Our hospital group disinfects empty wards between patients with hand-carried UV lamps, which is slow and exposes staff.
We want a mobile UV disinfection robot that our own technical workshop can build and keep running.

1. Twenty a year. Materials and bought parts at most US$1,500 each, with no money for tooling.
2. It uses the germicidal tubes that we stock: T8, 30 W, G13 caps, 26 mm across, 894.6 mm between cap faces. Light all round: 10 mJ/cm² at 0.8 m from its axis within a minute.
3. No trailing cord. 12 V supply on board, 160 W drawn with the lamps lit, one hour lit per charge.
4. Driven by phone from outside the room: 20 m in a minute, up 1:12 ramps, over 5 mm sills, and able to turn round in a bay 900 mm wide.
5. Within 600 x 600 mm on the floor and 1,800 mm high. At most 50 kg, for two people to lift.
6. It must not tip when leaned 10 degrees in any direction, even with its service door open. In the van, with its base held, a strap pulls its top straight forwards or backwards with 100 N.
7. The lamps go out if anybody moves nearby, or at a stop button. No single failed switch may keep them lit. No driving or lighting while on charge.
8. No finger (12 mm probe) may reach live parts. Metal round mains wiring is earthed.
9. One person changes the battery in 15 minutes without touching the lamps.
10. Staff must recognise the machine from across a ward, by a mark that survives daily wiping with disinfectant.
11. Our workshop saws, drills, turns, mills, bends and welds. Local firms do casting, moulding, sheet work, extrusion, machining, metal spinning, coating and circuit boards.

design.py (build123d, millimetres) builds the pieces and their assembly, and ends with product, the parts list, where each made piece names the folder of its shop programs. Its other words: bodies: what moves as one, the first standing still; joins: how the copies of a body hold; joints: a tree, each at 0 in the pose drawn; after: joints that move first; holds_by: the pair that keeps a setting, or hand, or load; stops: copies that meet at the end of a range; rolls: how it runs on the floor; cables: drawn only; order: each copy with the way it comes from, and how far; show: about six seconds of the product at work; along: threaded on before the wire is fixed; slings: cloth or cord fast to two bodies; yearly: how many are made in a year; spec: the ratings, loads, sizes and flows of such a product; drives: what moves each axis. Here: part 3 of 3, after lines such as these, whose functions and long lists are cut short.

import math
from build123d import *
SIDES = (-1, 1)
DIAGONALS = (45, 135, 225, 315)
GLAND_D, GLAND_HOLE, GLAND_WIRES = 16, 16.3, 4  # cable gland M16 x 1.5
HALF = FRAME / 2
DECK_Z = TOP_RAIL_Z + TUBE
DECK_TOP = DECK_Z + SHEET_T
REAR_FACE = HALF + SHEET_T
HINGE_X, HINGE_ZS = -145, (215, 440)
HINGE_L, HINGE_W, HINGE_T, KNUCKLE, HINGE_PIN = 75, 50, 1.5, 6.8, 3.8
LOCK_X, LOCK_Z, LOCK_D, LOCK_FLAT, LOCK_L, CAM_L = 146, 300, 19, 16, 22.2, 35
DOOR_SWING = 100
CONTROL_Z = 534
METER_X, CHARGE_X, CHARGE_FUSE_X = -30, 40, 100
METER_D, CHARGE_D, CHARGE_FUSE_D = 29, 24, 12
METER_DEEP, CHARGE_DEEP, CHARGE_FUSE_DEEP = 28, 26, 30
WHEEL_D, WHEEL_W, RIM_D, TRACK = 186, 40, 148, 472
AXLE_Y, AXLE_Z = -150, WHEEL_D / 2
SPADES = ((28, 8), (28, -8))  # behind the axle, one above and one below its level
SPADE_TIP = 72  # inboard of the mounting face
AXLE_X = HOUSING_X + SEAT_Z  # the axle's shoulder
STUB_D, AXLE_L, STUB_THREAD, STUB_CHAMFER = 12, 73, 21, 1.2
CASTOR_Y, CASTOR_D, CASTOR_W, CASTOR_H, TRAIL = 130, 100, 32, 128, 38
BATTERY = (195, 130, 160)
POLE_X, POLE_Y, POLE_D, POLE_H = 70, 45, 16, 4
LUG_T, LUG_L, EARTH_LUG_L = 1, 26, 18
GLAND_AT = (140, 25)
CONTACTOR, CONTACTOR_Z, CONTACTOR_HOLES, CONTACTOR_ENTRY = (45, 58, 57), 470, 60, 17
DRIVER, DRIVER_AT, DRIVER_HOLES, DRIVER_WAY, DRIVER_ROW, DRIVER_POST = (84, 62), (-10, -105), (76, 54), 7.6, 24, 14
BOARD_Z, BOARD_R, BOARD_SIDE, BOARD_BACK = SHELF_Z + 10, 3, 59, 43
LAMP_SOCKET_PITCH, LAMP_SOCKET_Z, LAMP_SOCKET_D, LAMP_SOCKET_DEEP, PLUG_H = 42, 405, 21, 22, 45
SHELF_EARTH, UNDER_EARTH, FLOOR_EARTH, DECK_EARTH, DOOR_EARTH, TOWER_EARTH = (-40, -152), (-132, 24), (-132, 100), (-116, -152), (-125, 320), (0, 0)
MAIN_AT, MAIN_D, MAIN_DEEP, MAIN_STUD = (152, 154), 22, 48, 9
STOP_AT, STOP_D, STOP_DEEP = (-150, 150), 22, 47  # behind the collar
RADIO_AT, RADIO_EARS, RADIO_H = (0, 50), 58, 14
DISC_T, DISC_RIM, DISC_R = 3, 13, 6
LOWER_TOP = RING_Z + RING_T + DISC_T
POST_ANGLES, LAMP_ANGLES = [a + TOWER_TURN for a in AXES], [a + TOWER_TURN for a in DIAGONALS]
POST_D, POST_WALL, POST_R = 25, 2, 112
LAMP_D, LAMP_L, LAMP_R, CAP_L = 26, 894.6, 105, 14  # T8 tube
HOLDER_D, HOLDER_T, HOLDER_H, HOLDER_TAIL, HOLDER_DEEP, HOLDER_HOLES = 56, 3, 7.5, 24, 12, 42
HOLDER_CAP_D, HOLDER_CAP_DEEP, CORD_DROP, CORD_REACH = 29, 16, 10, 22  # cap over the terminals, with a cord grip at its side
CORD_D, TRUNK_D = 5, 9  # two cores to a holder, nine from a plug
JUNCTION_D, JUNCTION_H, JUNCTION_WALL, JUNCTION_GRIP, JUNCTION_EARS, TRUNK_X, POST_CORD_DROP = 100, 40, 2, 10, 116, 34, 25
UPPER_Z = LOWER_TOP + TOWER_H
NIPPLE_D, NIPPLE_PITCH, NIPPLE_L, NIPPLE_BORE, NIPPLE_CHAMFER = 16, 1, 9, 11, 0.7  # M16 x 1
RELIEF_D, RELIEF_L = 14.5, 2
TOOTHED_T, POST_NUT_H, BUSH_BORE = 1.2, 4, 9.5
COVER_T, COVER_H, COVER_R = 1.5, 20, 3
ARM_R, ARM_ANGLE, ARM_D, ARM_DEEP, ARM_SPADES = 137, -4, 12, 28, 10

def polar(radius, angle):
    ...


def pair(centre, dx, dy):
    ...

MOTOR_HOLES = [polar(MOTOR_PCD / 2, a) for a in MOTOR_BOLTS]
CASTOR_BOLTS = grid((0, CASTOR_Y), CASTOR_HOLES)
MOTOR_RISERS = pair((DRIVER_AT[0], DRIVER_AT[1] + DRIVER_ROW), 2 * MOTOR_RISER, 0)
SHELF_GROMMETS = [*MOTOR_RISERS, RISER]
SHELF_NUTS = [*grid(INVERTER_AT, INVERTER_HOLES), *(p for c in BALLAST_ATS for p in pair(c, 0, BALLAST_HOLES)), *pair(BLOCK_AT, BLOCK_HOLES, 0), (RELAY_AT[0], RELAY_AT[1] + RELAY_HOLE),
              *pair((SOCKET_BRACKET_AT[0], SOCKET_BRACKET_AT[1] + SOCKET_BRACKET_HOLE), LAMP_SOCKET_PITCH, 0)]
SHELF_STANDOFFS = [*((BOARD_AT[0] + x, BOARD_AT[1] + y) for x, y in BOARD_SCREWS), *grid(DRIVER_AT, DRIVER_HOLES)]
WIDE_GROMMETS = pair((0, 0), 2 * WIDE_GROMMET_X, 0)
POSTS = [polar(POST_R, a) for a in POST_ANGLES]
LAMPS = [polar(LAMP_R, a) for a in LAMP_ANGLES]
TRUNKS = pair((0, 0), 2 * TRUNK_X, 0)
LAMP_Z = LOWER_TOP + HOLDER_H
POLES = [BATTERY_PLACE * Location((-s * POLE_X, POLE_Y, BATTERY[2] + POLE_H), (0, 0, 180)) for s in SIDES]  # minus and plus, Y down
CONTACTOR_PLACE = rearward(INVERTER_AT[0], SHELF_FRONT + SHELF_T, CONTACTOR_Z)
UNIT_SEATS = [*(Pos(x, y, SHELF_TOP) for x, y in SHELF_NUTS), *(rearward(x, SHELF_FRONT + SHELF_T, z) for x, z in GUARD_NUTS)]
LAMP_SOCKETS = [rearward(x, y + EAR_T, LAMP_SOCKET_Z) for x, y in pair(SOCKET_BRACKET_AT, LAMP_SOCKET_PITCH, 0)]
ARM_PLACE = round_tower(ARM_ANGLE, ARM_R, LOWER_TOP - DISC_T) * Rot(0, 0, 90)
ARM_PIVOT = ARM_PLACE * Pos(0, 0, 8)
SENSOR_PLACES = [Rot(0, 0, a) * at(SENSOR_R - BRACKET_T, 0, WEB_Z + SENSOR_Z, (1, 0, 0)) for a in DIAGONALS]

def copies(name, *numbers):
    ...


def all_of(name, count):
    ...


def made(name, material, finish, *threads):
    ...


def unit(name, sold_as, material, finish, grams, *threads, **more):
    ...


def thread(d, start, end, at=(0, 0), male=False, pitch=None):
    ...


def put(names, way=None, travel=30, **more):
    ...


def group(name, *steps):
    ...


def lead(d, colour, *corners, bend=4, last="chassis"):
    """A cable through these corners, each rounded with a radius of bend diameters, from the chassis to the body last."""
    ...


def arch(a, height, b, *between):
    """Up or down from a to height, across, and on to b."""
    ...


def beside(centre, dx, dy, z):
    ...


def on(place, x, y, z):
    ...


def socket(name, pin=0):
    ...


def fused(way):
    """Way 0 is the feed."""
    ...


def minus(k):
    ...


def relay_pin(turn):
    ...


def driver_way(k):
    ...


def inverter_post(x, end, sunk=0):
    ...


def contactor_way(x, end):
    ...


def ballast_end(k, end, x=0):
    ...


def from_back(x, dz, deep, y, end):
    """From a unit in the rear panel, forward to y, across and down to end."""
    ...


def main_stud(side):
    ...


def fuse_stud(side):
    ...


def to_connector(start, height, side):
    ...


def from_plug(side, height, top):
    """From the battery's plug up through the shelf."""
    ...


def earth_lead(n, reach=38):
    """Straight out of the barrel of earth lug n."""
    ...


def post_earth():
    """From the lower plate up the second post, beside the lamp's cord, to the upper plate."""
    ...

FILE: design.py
def motor_lead(side, k):
    """From a spade, back under the frame, through floor and shelf to the driver; k is 0 for the upper spade."""
    spade = (side * (HALF - SPADE_TIP), AXLE_Y + SPADES[k][0], AXLE_Z + SPADES[k][1])
    x, gland = spade[0] - side * 12.5, (side * GLAND_AT[0], GLAND_AT[1] + (k - 0.5) * GLAND_WIRES)
    low, rise = 116 - 5 * k, beside(MOTOR_RISERS[side > 0], side * (2 - 4 * k), 0, 318 + 6 * k)
    return lead(3, ("blue", "brown")[k], spade, (x, *spade[1:]), (x, spade[1] + 24, low), (x, gland[1], low), (*gland, low), (*gland, rise[2]),
                *arch(rise, 390 - 7 * k, driver_way(2.5 + side * (1.5 + k))))


def signal_lead(turn, height, end, *start):
    """From a part in the collar, down through the deck's middle grommet, to its socket on the control board."""
    way = polar(4.8, turn)
    return lead(3, "purple", *start, *arch((*way, start[-1][2]), height, end))


def arm_lead(side):
    """From the arming switch, down beside the right lamp cable."""
    spade = on(ARM_PLACE, side * ARM_SPADES / 2, 0, -ARM_DEEP)
    down = beside(WIDE_GROMMETS[1], 8, 2 * side, 640)
    return lead(2, "purple", spade, (*spade[:2], down[2]), *arch(down, 490 - 2 * side, socket("arm", 1.1 * side)))


def lamp_cable(k):
    """From a plug behind the door, up through the deck, into the junction box; and its earth core, on to the lower plate's stud."""
    end = (*TRUNKS[k], LOWER_TOP - DISC_T - JUNCTION_H + JUNCTION_WALL)
    return [lead(TRUNK_D, "grey", on(LAMP_SOCKETS[k], 0, 0, PLUG_H), *arch(on(LAMP_SOCKETS[k], 0, 0, PLUG_H + 32), 490, end), bend=3.4),
            lead(3, "green", *earth_lead((8, 10)[k], TRUNK_X), end)]


def lamp_cords(k):
    """From the junction box to lamp k's lower holder, and through the post beside it to the upper one."""
    wall, rise, low, high = JUNCTION_D / 2 - JUNCTION_WALL, POST_R + 1.2, LOWER_TOP - POST_CORD_DROP, COVER_H - CORD_D / 2 - 0.2
    toward = lambda share, z: (*(a + share * (b - a) for a, b in zip(POSTS[k], LAMPS[k])), UPPER_Z + z)
    tail = 1 - HOLDER_TAIL / 2 / math.dist(POSTS[k], LAMPS[k])
    return [lead(CORD_D, "black", *[(*polar(r, LAMP_ANGLES[k]), LOWER_TOP - CORD_DROP) for r in (wall, LAMP_R - HOLDER_TAIL / 2)]),
            lead(CORD_D, "black", *[(*polar(r, POST_ANGLES[k]), z) for r, z in ((wall, low), (rise, low), (rise, UPPER_Z + high))],
                 toward(0.3, high), toward(0.62, CORD_DROP), toward(tail, CORD_DROP), bend=3)]


OLIVE, GREY = "#74704f paint", "#a3a7a6 paint"
MOTOR = "wiper gear motor 12 V 30 W with thermal cut-out, worm gearbox 60:1, 45 rpm, 3 N m, 8 N m peak, cross-drilled shaft"
WHEEL = "solid rubber drive wheel 186 x 40, aluminium disc, bore 12 with pin slot"
CASTOR = "plate castor with double ball swivel, black rubber wheel 100 x 32, holes 80 x 60, 70 kg"
LAMP = "germicidal UV-C tube lamp T8 G13 30 W, 26 x 895"
HOLDER = "lamp holder G13, twist-lock with spring contact clips, flanged, ceramic, with terminal cap and cord grip, 500 V 2 A"
HINGE = "steel butt hinge 75 x 50, plain holes for rivets"
LOCK = "cam lock 19 x 22.2, cam 35, keyed alike"
STOP = "mushroom emergency stop switch with aluminium head, 22 mm hole, latching, 2 NC 10 A"
MAIN = "battery isolator switch 12 V 100 A with key, M22 neck"
ARM = "bat-handle toggle switch, M12 bush, on-off, 10 A"
METER = "panel voltmeter 6 to 30 V, 29 mm"
CHARGE = "XLR charging socket, female, 3 pins, 16 A, 24 mm"
SOCKET = "circular panel socket 21 mm, 9 pins, 500 V 5 A"
SENSOR = "passive infrared motion sensor HC-SR501, 5 V"
CHARGE_FUSE = "panel fuse holder, M12 neck, with fuse 8 A"
BATTERY_CONNECTOR = "two-pole battery connector SB50, 50 A, keyed, both halves"
GLAND = "cable gland M16 x 1.5, nylon, with a sealing insert for two wires of 3 mm"
X, Y, Z, NX, NY, NZ = (1, 0, 0), (0, 1, 0), (0, 0, 1), (-1, 0, 0), (0, -1, 0), (0, 0, -1)
HINGE_AXIS = [HINGE_X, REAR_FACE + KNUCKLE / 2, HINGE_ZS[0]]


def wheel_body(n):
    return [f"{name}-{n}" for name in ("Stub axle", "Motor shaft", "Coupler pin", "Drive pin", "Wheel disc", "Tyre", "Wheel washer", "Wheel nut")] + [
        copy for name in ("Bearing inner", "Axle sleeve") for copy in copies(name, 2 * n - 1, 2 * n)]


def drive_steps(n, name, out, back):
    a, b = 2 * n - 1, 2 * n
    return [
        group(f"{name} axle", put(f"Stub axle-{n}"), put([f"Bearing inner-{a}", f"Bearing outer-{a}"], out, 80), put(f"Axle sleeve-{a}", out, 80), put([f"Bearing inner-{b}", f"Bearing outer-{b}"], out, 80),
              put(f"Bearing housing-{n}", back, 60), put(f"Circlip-{n}", out, 60), put(f"Axle sleeve-{b}", out, 60), put(f"Drive pin-{n}", Z)),
        put(f"@{name} axle", out),
        put([f"{name.title()} gearbox-1", f"Motor can-{n}", f"Motor shaft-{n}"], back),
        put(copies("Motor screw", 3 * n - 2, 3 * n - 1, 3 * n), out), put(f"Coupler pin-{n}", NY, 50),
        put([f"Wheel disc-{n}", f"Tyre-{n}"], out, 60), put(f"Wheel washer-{n}", out), put(f"Wheel nut-{n}", out),
    ]


def earth_steps(n, way, *lugs):
    return [*(put(f"Earth lug-{k}", way, 15) for k in lugs), put(f"Earth nut-{n}", way, 15)]


def holder_steps(way, *numbers):
    return [put([f"Lamp holder-{n}", *copies("Holder contact", 2 * n - 1, 2 * n)], way) for n in numbers]


def post_steps(way, *numbers):
    return [put(copies(name, *numbers), way) for name in ("Post washer", "Post nut", "Post bush", "Holder cap")]


def sensor_steps(n):
    inward = (*polar(-1, DIAGONALS[n - 1]), 0)
    return [group(f"sensor {n}", put(f"Sensor bracket-{n}"), put([f"Motion sensor-{n}", f"Sensor lens-{n}"], inward), put(copies("Sensor screw", 2 * n - 1, 2 * n), inward, 10)), put(f"@sensor {n}", Z, 110)]


product = {
    "name": "UV-C disinfection robot",
    "yearly": 20,
    "pieces": {
        **{k: v for name in ("Base rail", "Cross rail", "Front upright", "Rear upright", "Top rail", "Shelf bearer", "Tower bearer", "Castor plate", "Drive plate", "Tip arm", "Tip leg") for k, v in made(name, "mild steel S235", "#5f6046 paint").items()},
        **{k: v for name in ("Floor pan", "Front panel", "Side panel", "Rear panel", "Door", "Deck") for k, v in made(name, "steel DC01", OLIVE).items()},
        **made("Battery tray", "steel DC01", "black paint"),
        **made("Battery strap", "mild steel S235", "black paint"),
        **made("Battery pad", "rubber", "black rubber"),
        **made("Shelf", "aluminium 5052-H32", "black paint"),
        **made("Socket bracket", "steel DC01", "black paint"),
        **made("Control board", "FR4", "green plastic"),
        **made("Bearing housing", "aluminium 6061-T6", "aluminium"),
        **made("Stub axle", "steel C45", "zinc steel", thread(STUB_D, AXLE_L, AXLE_L - STUB_THREAD, male=True)),
        **made("Axle sleeve", "free-cutting steel 11SMnPb30", "blackened steel"),
        **made("Collar spacer", "mild steel S235", "black paint"),
        **made("Foot ring", "mild steel S235", GREY),
        **made("Collar web", "mild steel S235", GREY),
        **made("Collar ring", "mild steel S235", GREY),
        **made("Sensor bracket", "steel DC01", "black paint"),
        **made("Lower plate", "aluminium 5052-H32", "#bcc8c8 paint"),
        **made("Upper plate", "aluminium 5052-H32", GREY),
        **made("Top cover", "aluminium 5052-H32", GREY),
        **made("Post", "aluminium 6061-T6", "aluminium"),
        **made("Post plug", "aluminium 6061-T6", "aluminium", thread(NIPPLE_D, NIPPLE_L, RELIEF_L, male=True, pitch=NIPPLE_PITCH)),

        **unit("Left gearbox", MOTOR, "aluminium", "#8d8f84 paint", 430, *(thread(6, 0, -14, p) for p in MOTOR_HOLES)),
        **unit("Right gearbox", MOTOR, "aluminium", "#8d8f84 paint", 430, *(thread(6, 0, -14, p) for p in MOTOR_HOLES)),
        **unit("Motor can", MOTOR, "steel", "#62645a paint", 720),
        **unit("Motor shaft", MOTOR, "steel", "steel", 24),
        **unit("Wheel disc", WHEEL, "aluminium", "aluminium", 440),
        **unit("Tyre", WHEEL, "rubber", "#46474a rubber", 480),
        **unit("Castor top", CASTOR, "zinc steel", "zinc steel", 295),
        **unit("Castor fork", CASTOR, "steel", "black paint", 304),
        **unit("Castor wheel", CASTOR, "rubber", "black rubber", 208),
        **unit("UV lamp", LAMP, "glass", "#e2ffff plastic", 125),
        **unit("Lamp cap", LAMP, "aluminium", "aluminium", 6),
        **unit("Lamp holder", HOLDER, "ceramic", "#cfe8e6 plastic", 28),
        **unit("Holder contact", HOLDER, "phosphor bronze", "brass", 0.12, flexible=True),
        **unit("Holder cap", HOLDER, "PA6", "black plastic", 4),
        **unit("Junction box", "round junction box 100 x 40 with terminal strip and ten cord grips, 500 V", "PA6", "dark grey plastic", 95),
        **unit("Battery", "sealed AGM lead-acid battery 12 V 35 Ah, size U1, flush M6 terminals, for use upright or on its side", "ABS", "black plastic", 10800, *(thread(6, BATTERY[2] + POLE_H, BATTERY[2] + POLE_H - 12, p) for p in pair((0, POLE_Y), 2 * POLE_X, 0))),
        **unit("Battery lug", "insulated ring lug M6 for 6 mm2", "copper", "yellow plastic", 2.5),
        **unit("Minus boot", "insulating boot for a battery pole, black", "rubber", "black rubber", 3, flexible=True),
        **unit("Plus boot", "insulating boot for a battery pole, red", "rubber", "red rubber", 3, flexible=True),
        **unit("Battery socket", BATTERY_CONNECTOR, "PC", "grey plastic", 32),
        **unit("Battery plug", BATTERY_CONNECTOR, "PC", "grey plastic", 32),
        **unit("Earth lug", "insulated ring lug M4 for 1.5 mm2", "copper", "blue plastic", 1),
        **unit("Main fuse", "covered fuse holder with MIDI fuse 40 A 32 V", "PA6", "black plastic", 40),
        **unit("Inverter", "inverter 12 V to 230 V 500 W, isolated, with remote on-off input, fan, fuse and thermal cut-out", "aluminium", "#2b4f86 paint", 950),
        **unit("Contactor", "contactor 230 V 9 A, 2 NO and a mirror NC, coil 12 V 1.8 W", "PA6", "grey plastic", 200),
        **unit("Ballast", "electronic ballast 230 V for 2 x 30 W T8", "steel", "white paint", 210),
        **unit("Fuse block", "covered blade fuse block, 4 ways with minus bus, fuses 25, 20, 2 and 1 A", "PA6", "black plastic", 120),
        **unit("Relay", "automotive relay 12 V 40 A, normally open, with socket", "PA6", "black plastic", 38),
        **unit("Motor driver", "dual H-bridge motor driver module 5 to 30 V, 10 A a channel, 30 A peak, with current-sense outputs", "FR4", "#5b2a86 plastic", 55),
        **unit("Radio", "Bluetooth radio module HC-05 in a flanged case, 5 V", "ABS", "#6d4a6e plastic", 18),
        **unit("Motion sensor", SENSOR, "FR4", "green plastic", 5),
        **unit("Sensor lens", SENSOR, "HDPE", "white plastic", 1.5),
        **unit("Voltmeter", METER, "ABS", "black plastic", 18, thread(METER_D, 0, -20, male=True, pitch=2)),
        **unit("Voltmeter nut", METER, "ABS", "black plastic", 3, thread(METER_D, 0, 6, pitch=2)),
        **unit("Charge socket", CHARGE, "PA6", "black plastic", 16, thread(CHARGE_D, 0, -16, male=True, pitch=1)),
        **unit("Charge socket nut", CHARGE, "PA6", "black plastic", 2, thread(CHARGE_D, 0, 5, pitch=1)),
        **unit("Charge fuse", CHARGE_FUSE, "PA6", "black plastic", 7, thread(CHARGE_FUSE_D, 0, -10, male=True, pitch=1)),
        **unit("Charge fuse nut", CHARGE_FUSE, "PA6", "black plastic", 0.4, thread(CHARGE_FUSE_D, 0, 3, pitch=1)),
        **unit("Stop button body", STOP, "PA6", "yellow plastic", 14, thread(STOP_D, -0.5, -13, male=True, pitch=1.5)),
        **unit("Stop button head", STOP, "aluminium", "red paint", 33),
        **unit("Stop button nut", STOP, "PA6", "grey plastic", 4, thread(STOP_D, 0, 6, pitch=1.5)),
        **unit("Stop button contacts", STOP, "PA6", "grey plastic", 28),
        **unit("Main switch", MAIN, "PA6", "black plastic", 85, thread(MAIN_D, 0, 16, male=True, pitch=1.5)),
        **unit("Main switch cap", MAIN, "PA6", "black plastic", 10, thread(MAIN_D, 0, 14, pitch=1.5)),
        **unit("Main switch key", MAIN, "PA6", "light grey plastic", 7),
        **unit("Arming switch", ARM, "PA6", "black plastic", 20, thread(ARM_D, 0.5, 12, male=True, pitch=1)),
        **unit("Arming switch nut", ARM, "brass", "nickel", 1, thread(ARM_D, 0, 2.5, pitch=1)),
        **unit("Arming lever", ARM, "brass", "chrome", 5.5),
        **unit("Lamp socket", SOCKET, "PA6", "black plastic", 16, thread(LAMP_SOCKET_D, 0, -12, male=True, pitch=1), thread(22, 4, 14, male=True, pitch=1.5)),
        **unit("Lamp socket nut", SOCKET, "PA6", "black plastic", 2, thread(LAMP_SOCKET_D, 0, 5, pitch=1)),
        **unit("Lamp plug", "circular cable plug 21 mm, keyed, 9 pins, 500 V 5 A", "PA6", "black plastic", 24, thread(22, 4, 14, pitch=1.5)),
        **unit("Cable gland", GLAND, "PA6", "black plastic", 6, thread(GLAND_D, 0, -7, male=True, pitch=1.5)),
        **unit("Gland nut", GLAND, "PA6", "black plastic", 1.2, thread(GLAND_D, 0, 5, pitch=1.5)),
        **unit("Deck grommet", "rubber grommet for a 20 mm hole, 20 x 15, 1.5 mm panel", "rubber", "black rubber", 1.9, flexible=True),
        **unit("Tower grommet", "rubber grommet for a 40 mm hole, 40 x 32, 1.5 mm panel", "rubber", "black rubber", 6, flexible=True),
        **unit("Cable bush", "lipped rubber plug for a 32 mm hole, drilled and slit for its cables", "rubber", "black rubber", 9.6, flexible=True),
        **unit("Tip cap", "plastic insert for square tube 20 x 20 x 1.5, head 4 thick", "HDPE", "black plastic", 3),
        **unit("Shelf grommet", "rubber grommet for a 20 mm hole, 20 x 15, 2 mm panel", "rubber", "black rubber", 2, flexible=True),
        **unit("Fixed leaf", HINGE, "zinc steel", "zinc steel", 34.3),
        **unit("Door leaf", HINGE, "zinc steel", "zinc steel", 24.8),
        **unit("Check strap", "polyester webbing strap 20 x 1.2 with an eyelet at each end", "fabric", "black fabric", 5, flexible=True),
        **unit("Lock barrel", LOCK, "zinc", "chrome", 21, thread(LOCK_D, 0, -LOCK_L, male=True, pitch=1)),
        **unit("Lock plug", LOCK, "zinc", "zinc steel", 18),
        **unit("Lock cam", LOCK, "zinc steel", "zinc steel", 12),
        **unit("Lock nut", LOCK, "zinc steel", "zinc steel", 3.2, thread(LOCK_D, 0, 3, pitch=1)),
        **unit("Hinge rivet", "blind rivet 4 x 6, dome, aluminium, grip 1 to 3", "aluminium", "aluminium", 0.6, set=True),
        **unit("Locating rivet", "steel blind rivet 4 x 10, dome, grip 4.5 to 6.5", "steel", "#5f6046 paint", 1.5, set=True),
        **unit("Rivet nut", "steel rivet nut M6 with flat head", "zinc steel", "zinc steel", 4.3, thread(6, -4.5, -11), set=True),
        **unit("Post nut", "thin nut M16x1, hexagon 22, 4 thick", "zinc steel", "zinc steel", 6.8, thread(NIPPLE_D, 0, POST_NUT_H, pitch=NIPPLE_PITCH)),
        **unit("Post washer", "toothed lock washer DIN 6797 J for M16, 17 x 26 x 1.2", "spring steel", "zinc steel", 2.5),
        **unit("Post bush", "nylon flanged bush 9.5 x 11 x 26", "PA6", "black plastic", 0.8),
        **unit("Circlip", "bore circlip DIN 472 30 x 1.2, groove 31.4 x 1.3", "spring steel", "blackened steel", 2, flexible=True),
        **unit("Coupler pin", "spring pin 4 x 20, ISO 8752", "spring steel", "blackened steel", 1.2),
        **unit("Drive pin", "spring pin 4 x 24, ISO 8752", "spring steel", "blackened steel", 1.4),
        **{name: {"bought": size} for size, names in {
            "BEARING 6903": ("Bearing inner", "Bearing outer"), "ISO4762 M6x20": ("Motor screw", "Collar screw"), "ISO4762 M6x12": ("Tray screw",),
            "ISO7380 M5x8": ("Tower screw",), "ISO7380 M4x8": ("Cover screw",), "ISO7380 M4x6": ("Unit screw",),
            "ISO7045 M3x6": ("Board screw", "Holder screw", "Bracket screw", "Junction screw"), "ISO7045 M2x4": ("Sensor screw",),
            "TAPPING 4.2x9.5": ("Side screw", "Corner screw", "Rear screw", "Shelf screw", "Deck screw", "Radio screw"),
            "ISO4017 M8x20": ("Castor bolt",), "ISO4017 M6x10": ("Pole bolt",), "ROD M6x150": ("Strap rod",), "ISO2338 6x20": ("Guide pin",),
            "ISO7089 M12": ("Wheel washer",), "ISO7089 M6": ("Strap washer",), "ISO7089 M4": ("Check washer",),
            "ISO7040 M12": ("Wheel nut",), "ISO7040 M8": ("Castor nut",), "ISO7040 M6": ("Strap nut",), "ISO10511 M4": ("Earth nut", "Check nut", "Fuse nut"), "ISO10511 M3": ("Connector nut",),
            "CLINCH M4": ("Clinch nut",), "CLINCH M6": ("Floor nut",), "STANDOFF M3x10": ("Board standoff",), "STANDOFF M4x20": ("Cover standoff",), "STANDOFF M6x20": ("Rod standoff",),
            "STUD M4x12": ("Earth stud", "Check stud", "Fuse stud"), "STUD M3x25": ("Connector stud",),
        }.items() for name in names},
    },
    "bodies": {
        "chassis": ["Base rail-1"],
        "left wheel": wheel_body(1),
        "right wheel": wheel_body(2),
        "castor fork": ["Castor fork-1"],
        "castor wheel": ["Castor wheel-1"],
        "door": ["Door-1", "Lock barrel-1", "Lock nut-1", *all_of("Door leaf", 2), *copies("Hinge rivet", *range(7, 13)),
                 "Earth stud-5", "Earth lug-7", "Earth nut-5", "Check stud-2", "Check washer-2", "Check nut-2"],
        "lock": ["Lock plug-1", "Lock cam-1"],
        "stop button": ["Stop button head-1"],
        "main key": ["Main switch key-1"],
        "arming lever": ["Arming lever-1"],
    },

    "joins": [
        # MIG welds of the frame and the collar; the floor pan is stitched to the rails. The frame's outer faces are drilled, and all of it coated, once it is welded.
        *[[f"Base rail-{s}", other, "weld"] for s in (1, 2) for other in (*all_of("Cross rail", 4), f"Front upright-{s}", f"Rear upright-{s}", f"Drive plate-{s}", "Floor pan-1")],
        *[[f"Top rail-{s}", other, "weld"] for s in (1, 2) for other in (*copies("Cross rail", 5, 6), *all_of("Tower bearer", 2), f"Front upright-{s}", f"Rear upright-{s}")],
        *[[f"Shelf bearer-{s}", f"{end} upright-{s}", "weld"] for s in (1, 2) for end in ("Front", "Rear")],
        *[["Castor plate-1", rail, "weld"] for rail in copies("Cross rail", 3, 4)],
        *[[f"Tip arm-{n}", other, "weld"] for n in (1, 2) for other in ("Cross rail-1", f"Tip leg-{n}")],
        *[[f"Tip leg-{n + 2}", f"Base rail-{n}", "weld"] for n in (1, 2)],
        *[["Floor pan-1", other, "weld"] for other in (*all_of("Cross rail", 4), *all_of("Guide pin", 2))],
        *[[web, ring, "weld"] for web in all_of("Collar web", 4) for ring in ("Foot ring-1", "Collar ring-1")],
        # TIG welds of the posts
        *[[f"Post-{n}", f"Post plug-{n + end}", "weld"] for n in range(1, 5) for end in (0, 4)],
        # The bearings are light fits, k6 and M7, held endways by shoulders, sleeves and a circlip; the housing is warmed to go over them.
        *[[f"Bearing inner-{n}", f"Stub axle-{(n + 1) // 2}", "press"] for n in range(1, 5)],
        *[[f"Bearing outer-{n}", f"Bearing housing-{(n + 1) // 2}", "press"] for n in range(1, 5)],
        *[[f"{pin}-{n}", f"{shaft}-{n}", "press"] for n in (1, 2) for pin, shaft in (("Drive pin", "Stub axle"), ("Coupler pin", "Stub axle"), ("Coupler pin", "Motor shaft"))],
        # Rivet nuts are pulled up until they bulge behind the wall; nuts, studs and standoffs clinch the sheet as they are pressed in
        *[[f"Rivet nut-{n}", f"Tower bearer-{2 - n % 2}", "crimp"] for n in range(1, 5)],
        *[[part, "Floor pan-1", "press"] for part in all_of("Floor nut", 2)],
        *[[part, "Battery tray-1", "press"] for name in ("Rod standoff", "Fuse stud", "Connector stud") for part in all_of(name, 2)],
        *[[part, "Shelf-1", "press"] for part in (*all_of("Clinch nut", len(UNIT_SEATS)), *all_of("Board standoff", len(SHELF_STANDOFFS)), "Check stud-1")],
        *[[f"Earth stud-{n}", f"{sheet}-1", "press"] for n, sheet in enumerate(("Shelf", "Shelf", "Floor pan", "Deck", "Door", "Lower plate", "Upper plate"), 1)],
        ["Check stud-2", "Door-1", "press"],
        *[[part, "Upper plate-1", "press"] for part in all_of("Cover standoff", 4)],
        *[[f"Post bush-{n}", f"Post plug-{n}", "press"] for n in range(1, 9)],
        *[[f"Cable bush-{n}", f"Tower grommet-{n}", "press"] for n in (1, 2)],
        *[[f"Tower grommet-{n}", "Deck-1", "press"] for n in (1, 2)],
        *[[f"Tip cap-{n}", tube, "press"] for n, tube in enumerate((*all_of("Tip leg", 4), *all_of("Tip arm", 2)), 1)],
        *[[boot, "Battery-1", "press"] for boot in ("Minus boot-1", "Plus boot-1")],
        *[[pad, "Battery tray-1", "glue"] for pad in all_of("Battery pad", 2)],
        # the caps are cemented to the glass; the holders' contact springs grip the pins
        *[[f"Lamp cap-{n + end}", f"UV lamp-{n}", "glue"] for n in range(1, 5) for end in (0, 4)],
        *[[f"Lamp cap-{(n + 1) // 2}", f"Holder contact-{n}", "clamp"] for n in range(1, 17)],
    ],
    "joints": [
        {"name": "left wheel", "type": "hinge", "on": "chassis", "moves": "left wheel", "at": [-TRACK / 2, AXLE_Y, AXLE_Z], "axis": X},
        {"name": "right wheel", "type": "hinge", "on": "chassis", "moves": "right wheel", "at": [TRACK / 2, AXLE_Y, AXLE_Z], "axis": X},
        {"name": "castor swivel", "type": "hinge", "on": "chassis", "moves": "castor fork", "at": [0, CASTOR_Y, CASTOR_H - 10], "axis": Z},
        {"name": "castor wheel", "type": "hinge", "on": "castor fork", "moves": "castor wheel", "at": [TRAIL, CASTOR_Y, CASTOR_D / 2], "axis": NY},
        {"name": "door", "type": "hinge", "on": "chassis", "moves": "door", "at": HINGE_AXIS, "axis": Z, "range": [0, DOOR_SWING], "after": {"lock": 90}, "holds_by": "hand"},
        {"name": "lock", "type": "hinge", "on": "door", "moves": "lock", "at": [LOCK_X, REAR_FACE, LOCK_Z], "axis": Y, "range": [0, 90], "holds_by": ["Lock barrel-1", "Lock plug-1"]},
        {"name": "stop button", "type": "slide", "on": "chassis", "moves": "stop button", "at": [*STOP_AT, DECK_TOP + 10], "axis": NZ, "range": [0, 5], "holds_by": ["Stop button body-1", "Stop button head-1"]},
        {"name": "main key", "type": "hinge", "on": "chassis", "moves": "main key", "at": [*MAIN_AT, DECK_TOP], "axis": Z, "range": [0, 90], "holds_by": ["Main switch-1", "Main switch key-1"]},
        {"name": "arming lever", "type": "hinge", "on": "chassis", "moves": "arming lever", "at": list(ARM_PIVOT.position), "axis": [*polar(1, ARM_ANGLE), 0], "range": [0, 26], "holds_by": ["Arming switch-1", "Arming lever-1"]},
    ],
    # The shut door lies between the end of a shelf bearer and its cam, with 0.8 of play; the check strap ends its swing.
    "stops": [{"joint": "door", "at": 0, "between": ["Door-1", "Shelf bearer-2"]}],
    "slings": [["Check strap-1", "chassis", "door"]],
    # The controller changes a wheel's speed by 0.4 m/s2 at most, so a reversal takes 2 s; the castor would lift at 2.9 m/s2, on a 1:12 ramp at 2.1.
    # Peak torque serves only to climb a sill or to start on a ramp. It stops both drives when a motor draws over 5 A for 1 s, or when its tilt switch opens.
    "drives": [
        {"joint": "left wheel", "by": ["Left gearbox-1", "Motor shaft-1"], "rated": 3, "peak": 8, "speed": 270, "brake": False},
        {"joint": "right wheel", "by": ["Right gearbox-1", "Motor shaft-2"], "rated": 3, "peak": 8, "speed": 270, "brake": False},
    ],
    "rolls": {"along": NY, "wheels": [["left wheel", "Tyre-1"], ["right wheel", "Tyre-2"]]},
    # Rails. Battery 12 V 35 Ah, main fuse 40 A, battery connector, main switch, fuse block, all in 6 mm2:
    #   way 1, 25 A: inverter, 14 A at work. It is switched by its remote input, and gives 230 V, 0.6 A, through the two-pole contactor to two twin ballasts;
    #     each feeds two tubes through a plug behind the door and the tower's junction box. The two plugs are wired alike, earth included, and may change places.
    #   way 2, 20 A: drive relay, dual H-bridge, 10 A a channel; two wires of 1.5 mm2 to each motor, 3.5 A rated and 9 A peak. No encoders, and no brakes yet: the worms hold on level floors, but may creep on a ramp.
    #   way 3, 2 A: control board. It makes 5 V, 0.1 A, for its controller, the radio and the four motion sensors. No plug on it fits another circuit's socket.
    #   way 4, 1 A: voltmeter.
    # The charging socket has its own fuse of 8 A on the battery's side of the main switch, so the robot charges with its key out; a charger's plug shorts
    # the socket's third pin to minus, which locks out drives and lamps.
    # The stop button, through two contacts in series, feeds drive relay, contactor and the inverter's remote input; the arming switch is in series with the last two, so either of two
    # cuts puts the lamps out. At a start command the controller sounds the buzzer for 30 s, sees by the mirror contact that the contactor had opened,
    # closes it, and only then starts the inverter. It lights the tubes only while the robot stands, and needs a new command after arming and after any trip.
    # Earth runs from the inverter to the shelf, from there to the deck and to the frame's floor, and from the floor to the door; by a core of each lamp cable
    # to the lower plate, and up a post to the upper plate. Toothed washers on masked faces bond each post to both plates; panels, collar, bracket and cover
    # are bonded by their screws, in masked holes. The inverter cools itself by its own fan.
    "cables": [
        lead(5, "red", *arch(on(POLES[1], 0, LUG_L, 3.5), 205, fuse_stud(-1))),
        lead(5, "red", *to_connector(fuse_stud(1), 210, 1)),
        lead(5, "black", *to_connector(on(POLES[0], 0, LUG_L, 3.5), 205, -1)),
        lead(5, "red", *from_plug(1, 225, 400), (*main_stud(1)[:2], 460), main_stud(1)),
        lead(5, "black", *from_plug(-1, 235, 400), (*minus(2)[:2], 400), minus(2)),
        lead(5, "red", *arch(main_stud(-1), 490, fused(0))),
        lead(5, "red", *arch(fused(1), 406, inverter_post(-12, 1)), bend=3.5),
        lead(5, "black", *arch(inverter_post(12, 1), 408, minus(4))),
        lead(3.5, "red", *arch(fused(2), 414, relay_pin(90))),
        lead(3.5, "red", relay_pin(270), (*relay_pin(270)[:2], 398), (54, 70, 398), *arch((54, 0, 391), 391, driver_way(2), (54, -51), (driver_way(2)[0], -51))[1:]),
        lead(3.5, "black", *arch(minus(0), 385.5, driver_way(3), (54, 110), (54, -51), (driver_way(3)[0], -51))),
        *[motor_lead(side, k) for side in SIDES for k in (0, 1)],
        lead(2, "red", *arch(fused(3), 420, socket("supply", -2))),
        lead(2, "black", *arch(minus(1), 424, socket("supply", 2))),
        lead(2, "red", *from_back(METER_X - 4, -10, METER_DEEP, fused(4)[1], fused(4))),
        lead(2, "black", *from_back(METER_X + 4, -10, METER_DEEP, 102, minus(5))),
        lead(4, "red", beside(main_stud(1), 0, -5, CONTROL_Z + 6), beside(main_stud(1), 0, -30, CONTROL_Z + 6), (CHARGE_FUSE_X + 3, MAIN_AT[1] - 30, CONTROL_Z),
             (CHARGE_FUSE_X + 3, REAR_FACE - CHARGE_FUSE_DEEP, CONTROL_Z)),
        lead(3, "red", *[(x, y, CONTROL_Z) for x, y in ((CHARGE_FUSE_X - 3, REAR_FACE - CHARGE_FUSE_DEEP), (CHARGE_FUSE_X - 3, 150), (CHARGE_X + 4, 150), (CHARGE_X + 4, REAR_FACE - CHARGE_DEEP))]),
        lead(3, "black", *from_back(CHARGE_X, -4, CHARGE_DEEP, minus(3)[1], minus(3))),
        lead(3, "grey", *from_back(CHARGE_X - 4, 0, CHARGE_DEEP, 140, socket("charger"))),
        lead(4, "yellow", *arch((*STOP_AT, DECK_TOP - STOP_DEEP), 515, socket("stop"))),
        lead(2, "orange", *arch(relay_pin(180), 434, socket("drive coil", 4))),
        lead(2, "white", *arch(relay_pin(0), 430, socket("drive coil", -4))),
        lead(3, "grey", *arch(socket("inverter"), 440, inverter_post(0, 1, sunk=6), (25, 71))),
        lead(4, "grey", on(CONTACTOR_PLACE, 0, 0, CONTACTOR[2]), *arch(on(CONTACTOR_PLACE, 0, 0, CONTACTOR[2] + 20), CONTACTOR_Z, socket("contactor"))[1:]),
        lead(4, "grey", *arch(socket("driver"), 384, beside(DRIVER_AT, 0, -DRIVER_ROW, BOARD_Z + DRIVER_POST - 4), (-78, -115))),
        lead(6, "white", inverter_post(0, -1), contactor_way(0, -1)),
        lead(6, "white", *arch(contactor_way(-12, 1), 535, ballast_end(0, -1))),
        lead(6, "white", *arch(contactor_way(12, 1), 525, ballast_end(1, -1))),
        *[lead(7, "grey", ballast_end(k, 1, 12), (*ballast_end(k, 1, 12)[:2], LAMP_SOCKET_Z), on(LAMP_SOCKETS[k], 0, 0, -LAMP_SOCKET_DEEP)) for k in (0, 1)],
        *[cable for k in (0, 1) for cable in lamp_cable(k)],
        *[cable for k in range(4) for cable in lamp_cords(k)],
        lead(3, "green", *earth_lead(1), *arch(earth_lead(1)[1], 400, inverter_post(-14, -1))[1:]),
        lead(3, "green", *earth_lead(2), *earth_lead(6)[::-1]),
        lead(3, "green", *earth_lead(3), *earth_lead(4)[::-1]),
        lead(3, "green", *earth_lead(5, 50), beside(FLOOR_EARTH, 0, 10, 220), (-126, 170, 230), *earth_lead(7, 50)[::-1], last="door"),  # its loop stays slack with the door open
        post_earth(),
        *[signal_lead(a, height, socket(f"sensor {n}"), on(place, 0, -8, -10)) for place, a, n, height in zip(SENSOR_PLACES, DIAGONALS, (3, 4, 2, 1), (446, 428, 422, 452))],
        signal_lead(90, 458, socket("radio"), (*RADIO_AT, DECK_TOP + RADIO_H), (*RADIO_AT, 630)),
        *[arm_lead(side) for side in SIDES],
    ],
    # Strap rods, motor, tray, collar and tower screws are fitted with thread-locker; castor, wheel, strap, earth and check nuts have nylon inserts.
    "order": [
        put(all_of("Base rail", 2)), put(all_of("Cross rail", 4), Z), put("Castor plate-1", NZ), put("Drive plate-1", NX), put("Drive plate-2", X), put(all_of("Tip arm", 2), NY), put(all_of("Tip leg", 4), NZ),
        put(copies("Locating rivet", 1, 2), NX), put(copies("Locating rivet", 3, 4), X), put(all_of("Front upright", 2) + all_of("Rear upright", 2), Z),
        group("floor", put("Floor pan-1"), put(["Earth stud-3", *all_of("Floor nut", 2)], NZ), put(all_of("Guide pin", 2), NY)), put("@floor", Z, 420),
        put("Shelf bearer-1", X), put("Shelf bearer-2", NX),
        put(all_of("Top rail", 2), Z), put(copies("Cross rail", 5, 6) + all_of("Tower bearer", 2), Z), put(all_of("Rivet nut", 4), Z),
        put(copies("Tip cap", 1, 2, 3, 4), NZ), put(copies("Tip cap", 5, 6), NY),
        put(["Castor top-1", "Castor fork-1", "Castor wheel-1"], NZ), put(all_of("Castor bolt", 4), Z, 45),
        *[put(f"Castor nut-{n}", path=[[0, 0, -14], [0, 3 * (y - CASTOR_Y), 0]]) for n, (x, y) in enumerate(CASTOR_BOLTS, 1)],
        *drive_steps(1, "left", NX, X), *drive_steps(2, "right", X, NX),
        put(all_of("Cable gland", 2), NZ), put(all_of("Gland nut", 2), Z), *earth_steps(3, Z, 4, 5),
        # The battery is strapped in, wired and booted on the bench. In service the drawer comes out through the door, once its plug and two screws are out.
        group("drawer", put("Battery tray-1"), put([part for name in ("Rod standoff", "Fuse stud", "Connector stud") for part in all_of(name, 2)], NZ),
              put(["Main fuse-1", "Battery socket-1", *all_of("Battery pad", 2)], Z), put(all_of("Fuse nut", 2) + all_of("Connector nut", 2), Z),
              put("Battery-1", Z), put(all_of("Strap rod", 2), Z), put("Battery strap-1", Z), put(all_of("Strap washer", 2), Z), put(all_of("Strap nut", 2), Z),
              put(all_of("Battery lug", 2), Y), put(all_of("Pole bolt", 2), Y), put(["Minus boot-1", "Plus boot-1"], Y)),
        put("@drawer", Y, 380), put(all_of("Tray screw", 2), Z), put("Battery plug-1", path=[[0, 20, 0], [0, 0, 60]]),
        group("lamp sockets", put("Socket bracket-1"), put(all_of("Lamp socket", 2), Y), put(all_of("Lamp socket nut", 2), NY)),
        group("electrics", put("Shelf-1"), put([*all_of("Clinch nut", len(SHELF_NUTS)), *all_of("Board standoff", len(SHELF_STANDOFFS)), "Earth stud-1", "Check stud-1"], NZ),
              put(all_of("Clinch nut", len(UNIT_SEATS))[len(SHELF_NUTS):], NY),
              put("Earth stud-2", Z), *earth_steps(1, Z, 1, 2), *earth_steps(2, NZ, 3), put(all_of("Shelf grommet", len(SHELF_GROMMETS)), NZ),
              put(["Inverter-1", "Fuse block-1", "Relay-1", "Control board-1", "Motor driver-1", *all_of("Ballast", 2)], Z), put("@lamp sockets", Z),
              put([*all_of("Unit screw", len(SHELF_NUTS)), *all_of("Board screw", len(SHELF_STANDOFFS))], Z),
              put("Contactor-1", Y), put(all_of("Unit screw", len(UNIT_SEATS))[len(SHELF_NUTS):], Y)),
        put("@electrics", path=[[0, 0, 5], [0, 380, 0]]), put(all_of("Shelf screw", 4), Z),
        group("door", put("Door-1"), put(["Earth stud-5", "Check stud-2"], Y), *earth_steps(5, NY, 7),
              put("Check strap-1", NY), *[put(part, path=[[0, -10, 0], [40, 0, 0]]) for part in ("Check washer-2", "Check nut-2")]),
        group("back", put("Rear panel-1"), put(all_of("Fixed leaf", 2) + all_of("Door leaf", 2), Y), put("@door", NY), put(all_of("Hinge rivet", 12), Y),
              put(["Lock barrel-1", "Lock plug-1"], Y), put(["Voltmeter-1", "Charge socket-1", "Charge fuse-1"], Y),
              put(["Voltmeter nut-1", "Charge socket nut-1", "Charge fuse nut-1", "Lock nut-1"], NY), put("Lock cam-1", NY)),
        put("@back", path=[[0, 0, 11], [-8.5, 0, 0], [0, 60, 0]]), put(all_of("Rear screw", 8), Y),
        put("Check washer-1", Z), put("Check nut-1", Z),
        group("deck", put("Deck-1"), put("Earth stud-4", Z), *earth_steps(4, NZ, 6), put(["Main switch-1"], NZ), put(["Main switch cap-1", "Radio-1", "Deck grommet-1", *all_of("Tower grommet", 2)], Z),
              put("Main switch key-1", Z, turn={"at": [*MAIN_AT, DECK_Z], "axis": Z, "angle": 90}), put(all_of("Radio screw", 2), Z),
              put(["Stop button body-1", "Stop button head-1"], Z), put("Stop button nut-1", NZ), put("Stop button contacts-1", NZ)),
        put("@deck", Z, 60), put(all_of("Deck screw", 6), Z), put(all_of("Collar spacer", 4), Z),
        group("collar", put("Foot ring-1"), put(all_of("Collar web", 4), Z), put("Collar ring-1", Z)),
        put("@collar", Z), put(all_of("Collar screw", 4), Z),
        *[step for n in range(1, 5) for step in sensor_steps(n)], put(all_of("Bracket screw", 8), Z),
        *[group(f"post {n}", put(f"Post-{n}"), put(f"Post plug-{n}", NZ), put(f"Post plug-{n + 4}", Z)) for n in range(1, 5)],
        group("head", put("Upper plate-1"), put([*all_of("Cover standoff", 4), "Earth stud-7"], NZ), *earth_steps(7, Z, 11), *holder_steps(NZ, 5, 6, 7, 8), put(copies("Holder screw", *range(9, 17)), NZ)),
        group("tower", put("Lower plate-1"), put("Earth stud-6", Z), *earth_steps(6, NZ, 8, 9, 10), put(["Arming switch-1", "Arming lever-1"], path=[[0, 0, -13], [*polar(-3, ARM_ANGLE + 90), 0], [0, 0, -25]]), put("Arming switch nut-1", Z),
              *holder_steps(Z, 1, 2, 3, 4), put(all_of("Holder screw", 8), Z), *[put(f"@post {n}", Z) for n in range(1, 5)], *post_steps(NZ, 1, 2, 3, 4),
              put("Junction box-1", NZ), put(all_of("Junction screw", 2), NZ),
              put("@head", Z), *post_steps(Z, 5, 6, 7, 8), put("Top cover-1", Z), put(all_of("Cover screw", 4), Z)),
        # The wired tower's plugs are let down through the deck, and are mated once it is screwed on; in service they are reached through the door.
        # While the tower is still held above the collar, the split bushes are closed round its cables and pushed into the grommets.
        put(all_of("Cable bush", 2), Z),
        put("@tower", Z, 60), *[put(f"Tower screw-{n}", path=[[0, 0, 15], [*polar(50, a), 0]]) for n, a in enumerate(POST_ANGLES, 1)],
        put(all_of("Lamp plug", 2), path=[[0, 15, 0], [0, 0, 60], [0, -60, 0], [-130, 0, 0]]),
        *[put(f"Side panel-{n}", path=[[10 * s, 0, 0], [0, 0, 30], [70 * s, 0, 0]]) for n, s in enumerate(SIDES, 1)], put("Front panel-1", NY),
        put(copies("Side screw", *range(1, 8)) + copies("Corner screw", 1, 2, 3), NX), put(copies("Side screw", *range(8, 15)) + copies("Corner screw", 4, 5, 6), X),
        *[put([f"UV lamp-{n}", *copies("Lamp cap", n, n + 4)], (*polar(1, a), 0), 90, turn={"at": [*polar(LAMP_R, a), LAMP_Z], "axis": Z, "angle": 90}) for n, a in enumerate(LAMP_ANGLES, 1)],
    ],
    "show": [
        {"move": {"roll": 100, "castor swivel": 90, "castor wheel": math.degrees(200 / CASTOR_D)}, "seconds": 0.6},
        {"move": {"roll": 1200, "castor wheel": math.degrees(2400 / CASTOR_D)}, "seconds": 3.6},
        {"light": True, "seconds": 2},
    ],
    "spec": {"grams": 45700, "size": [2 * (AXLE_X + AXLE_L), None, 1635], "volts": 12, "watts": 160, "run_hours": 1},
}
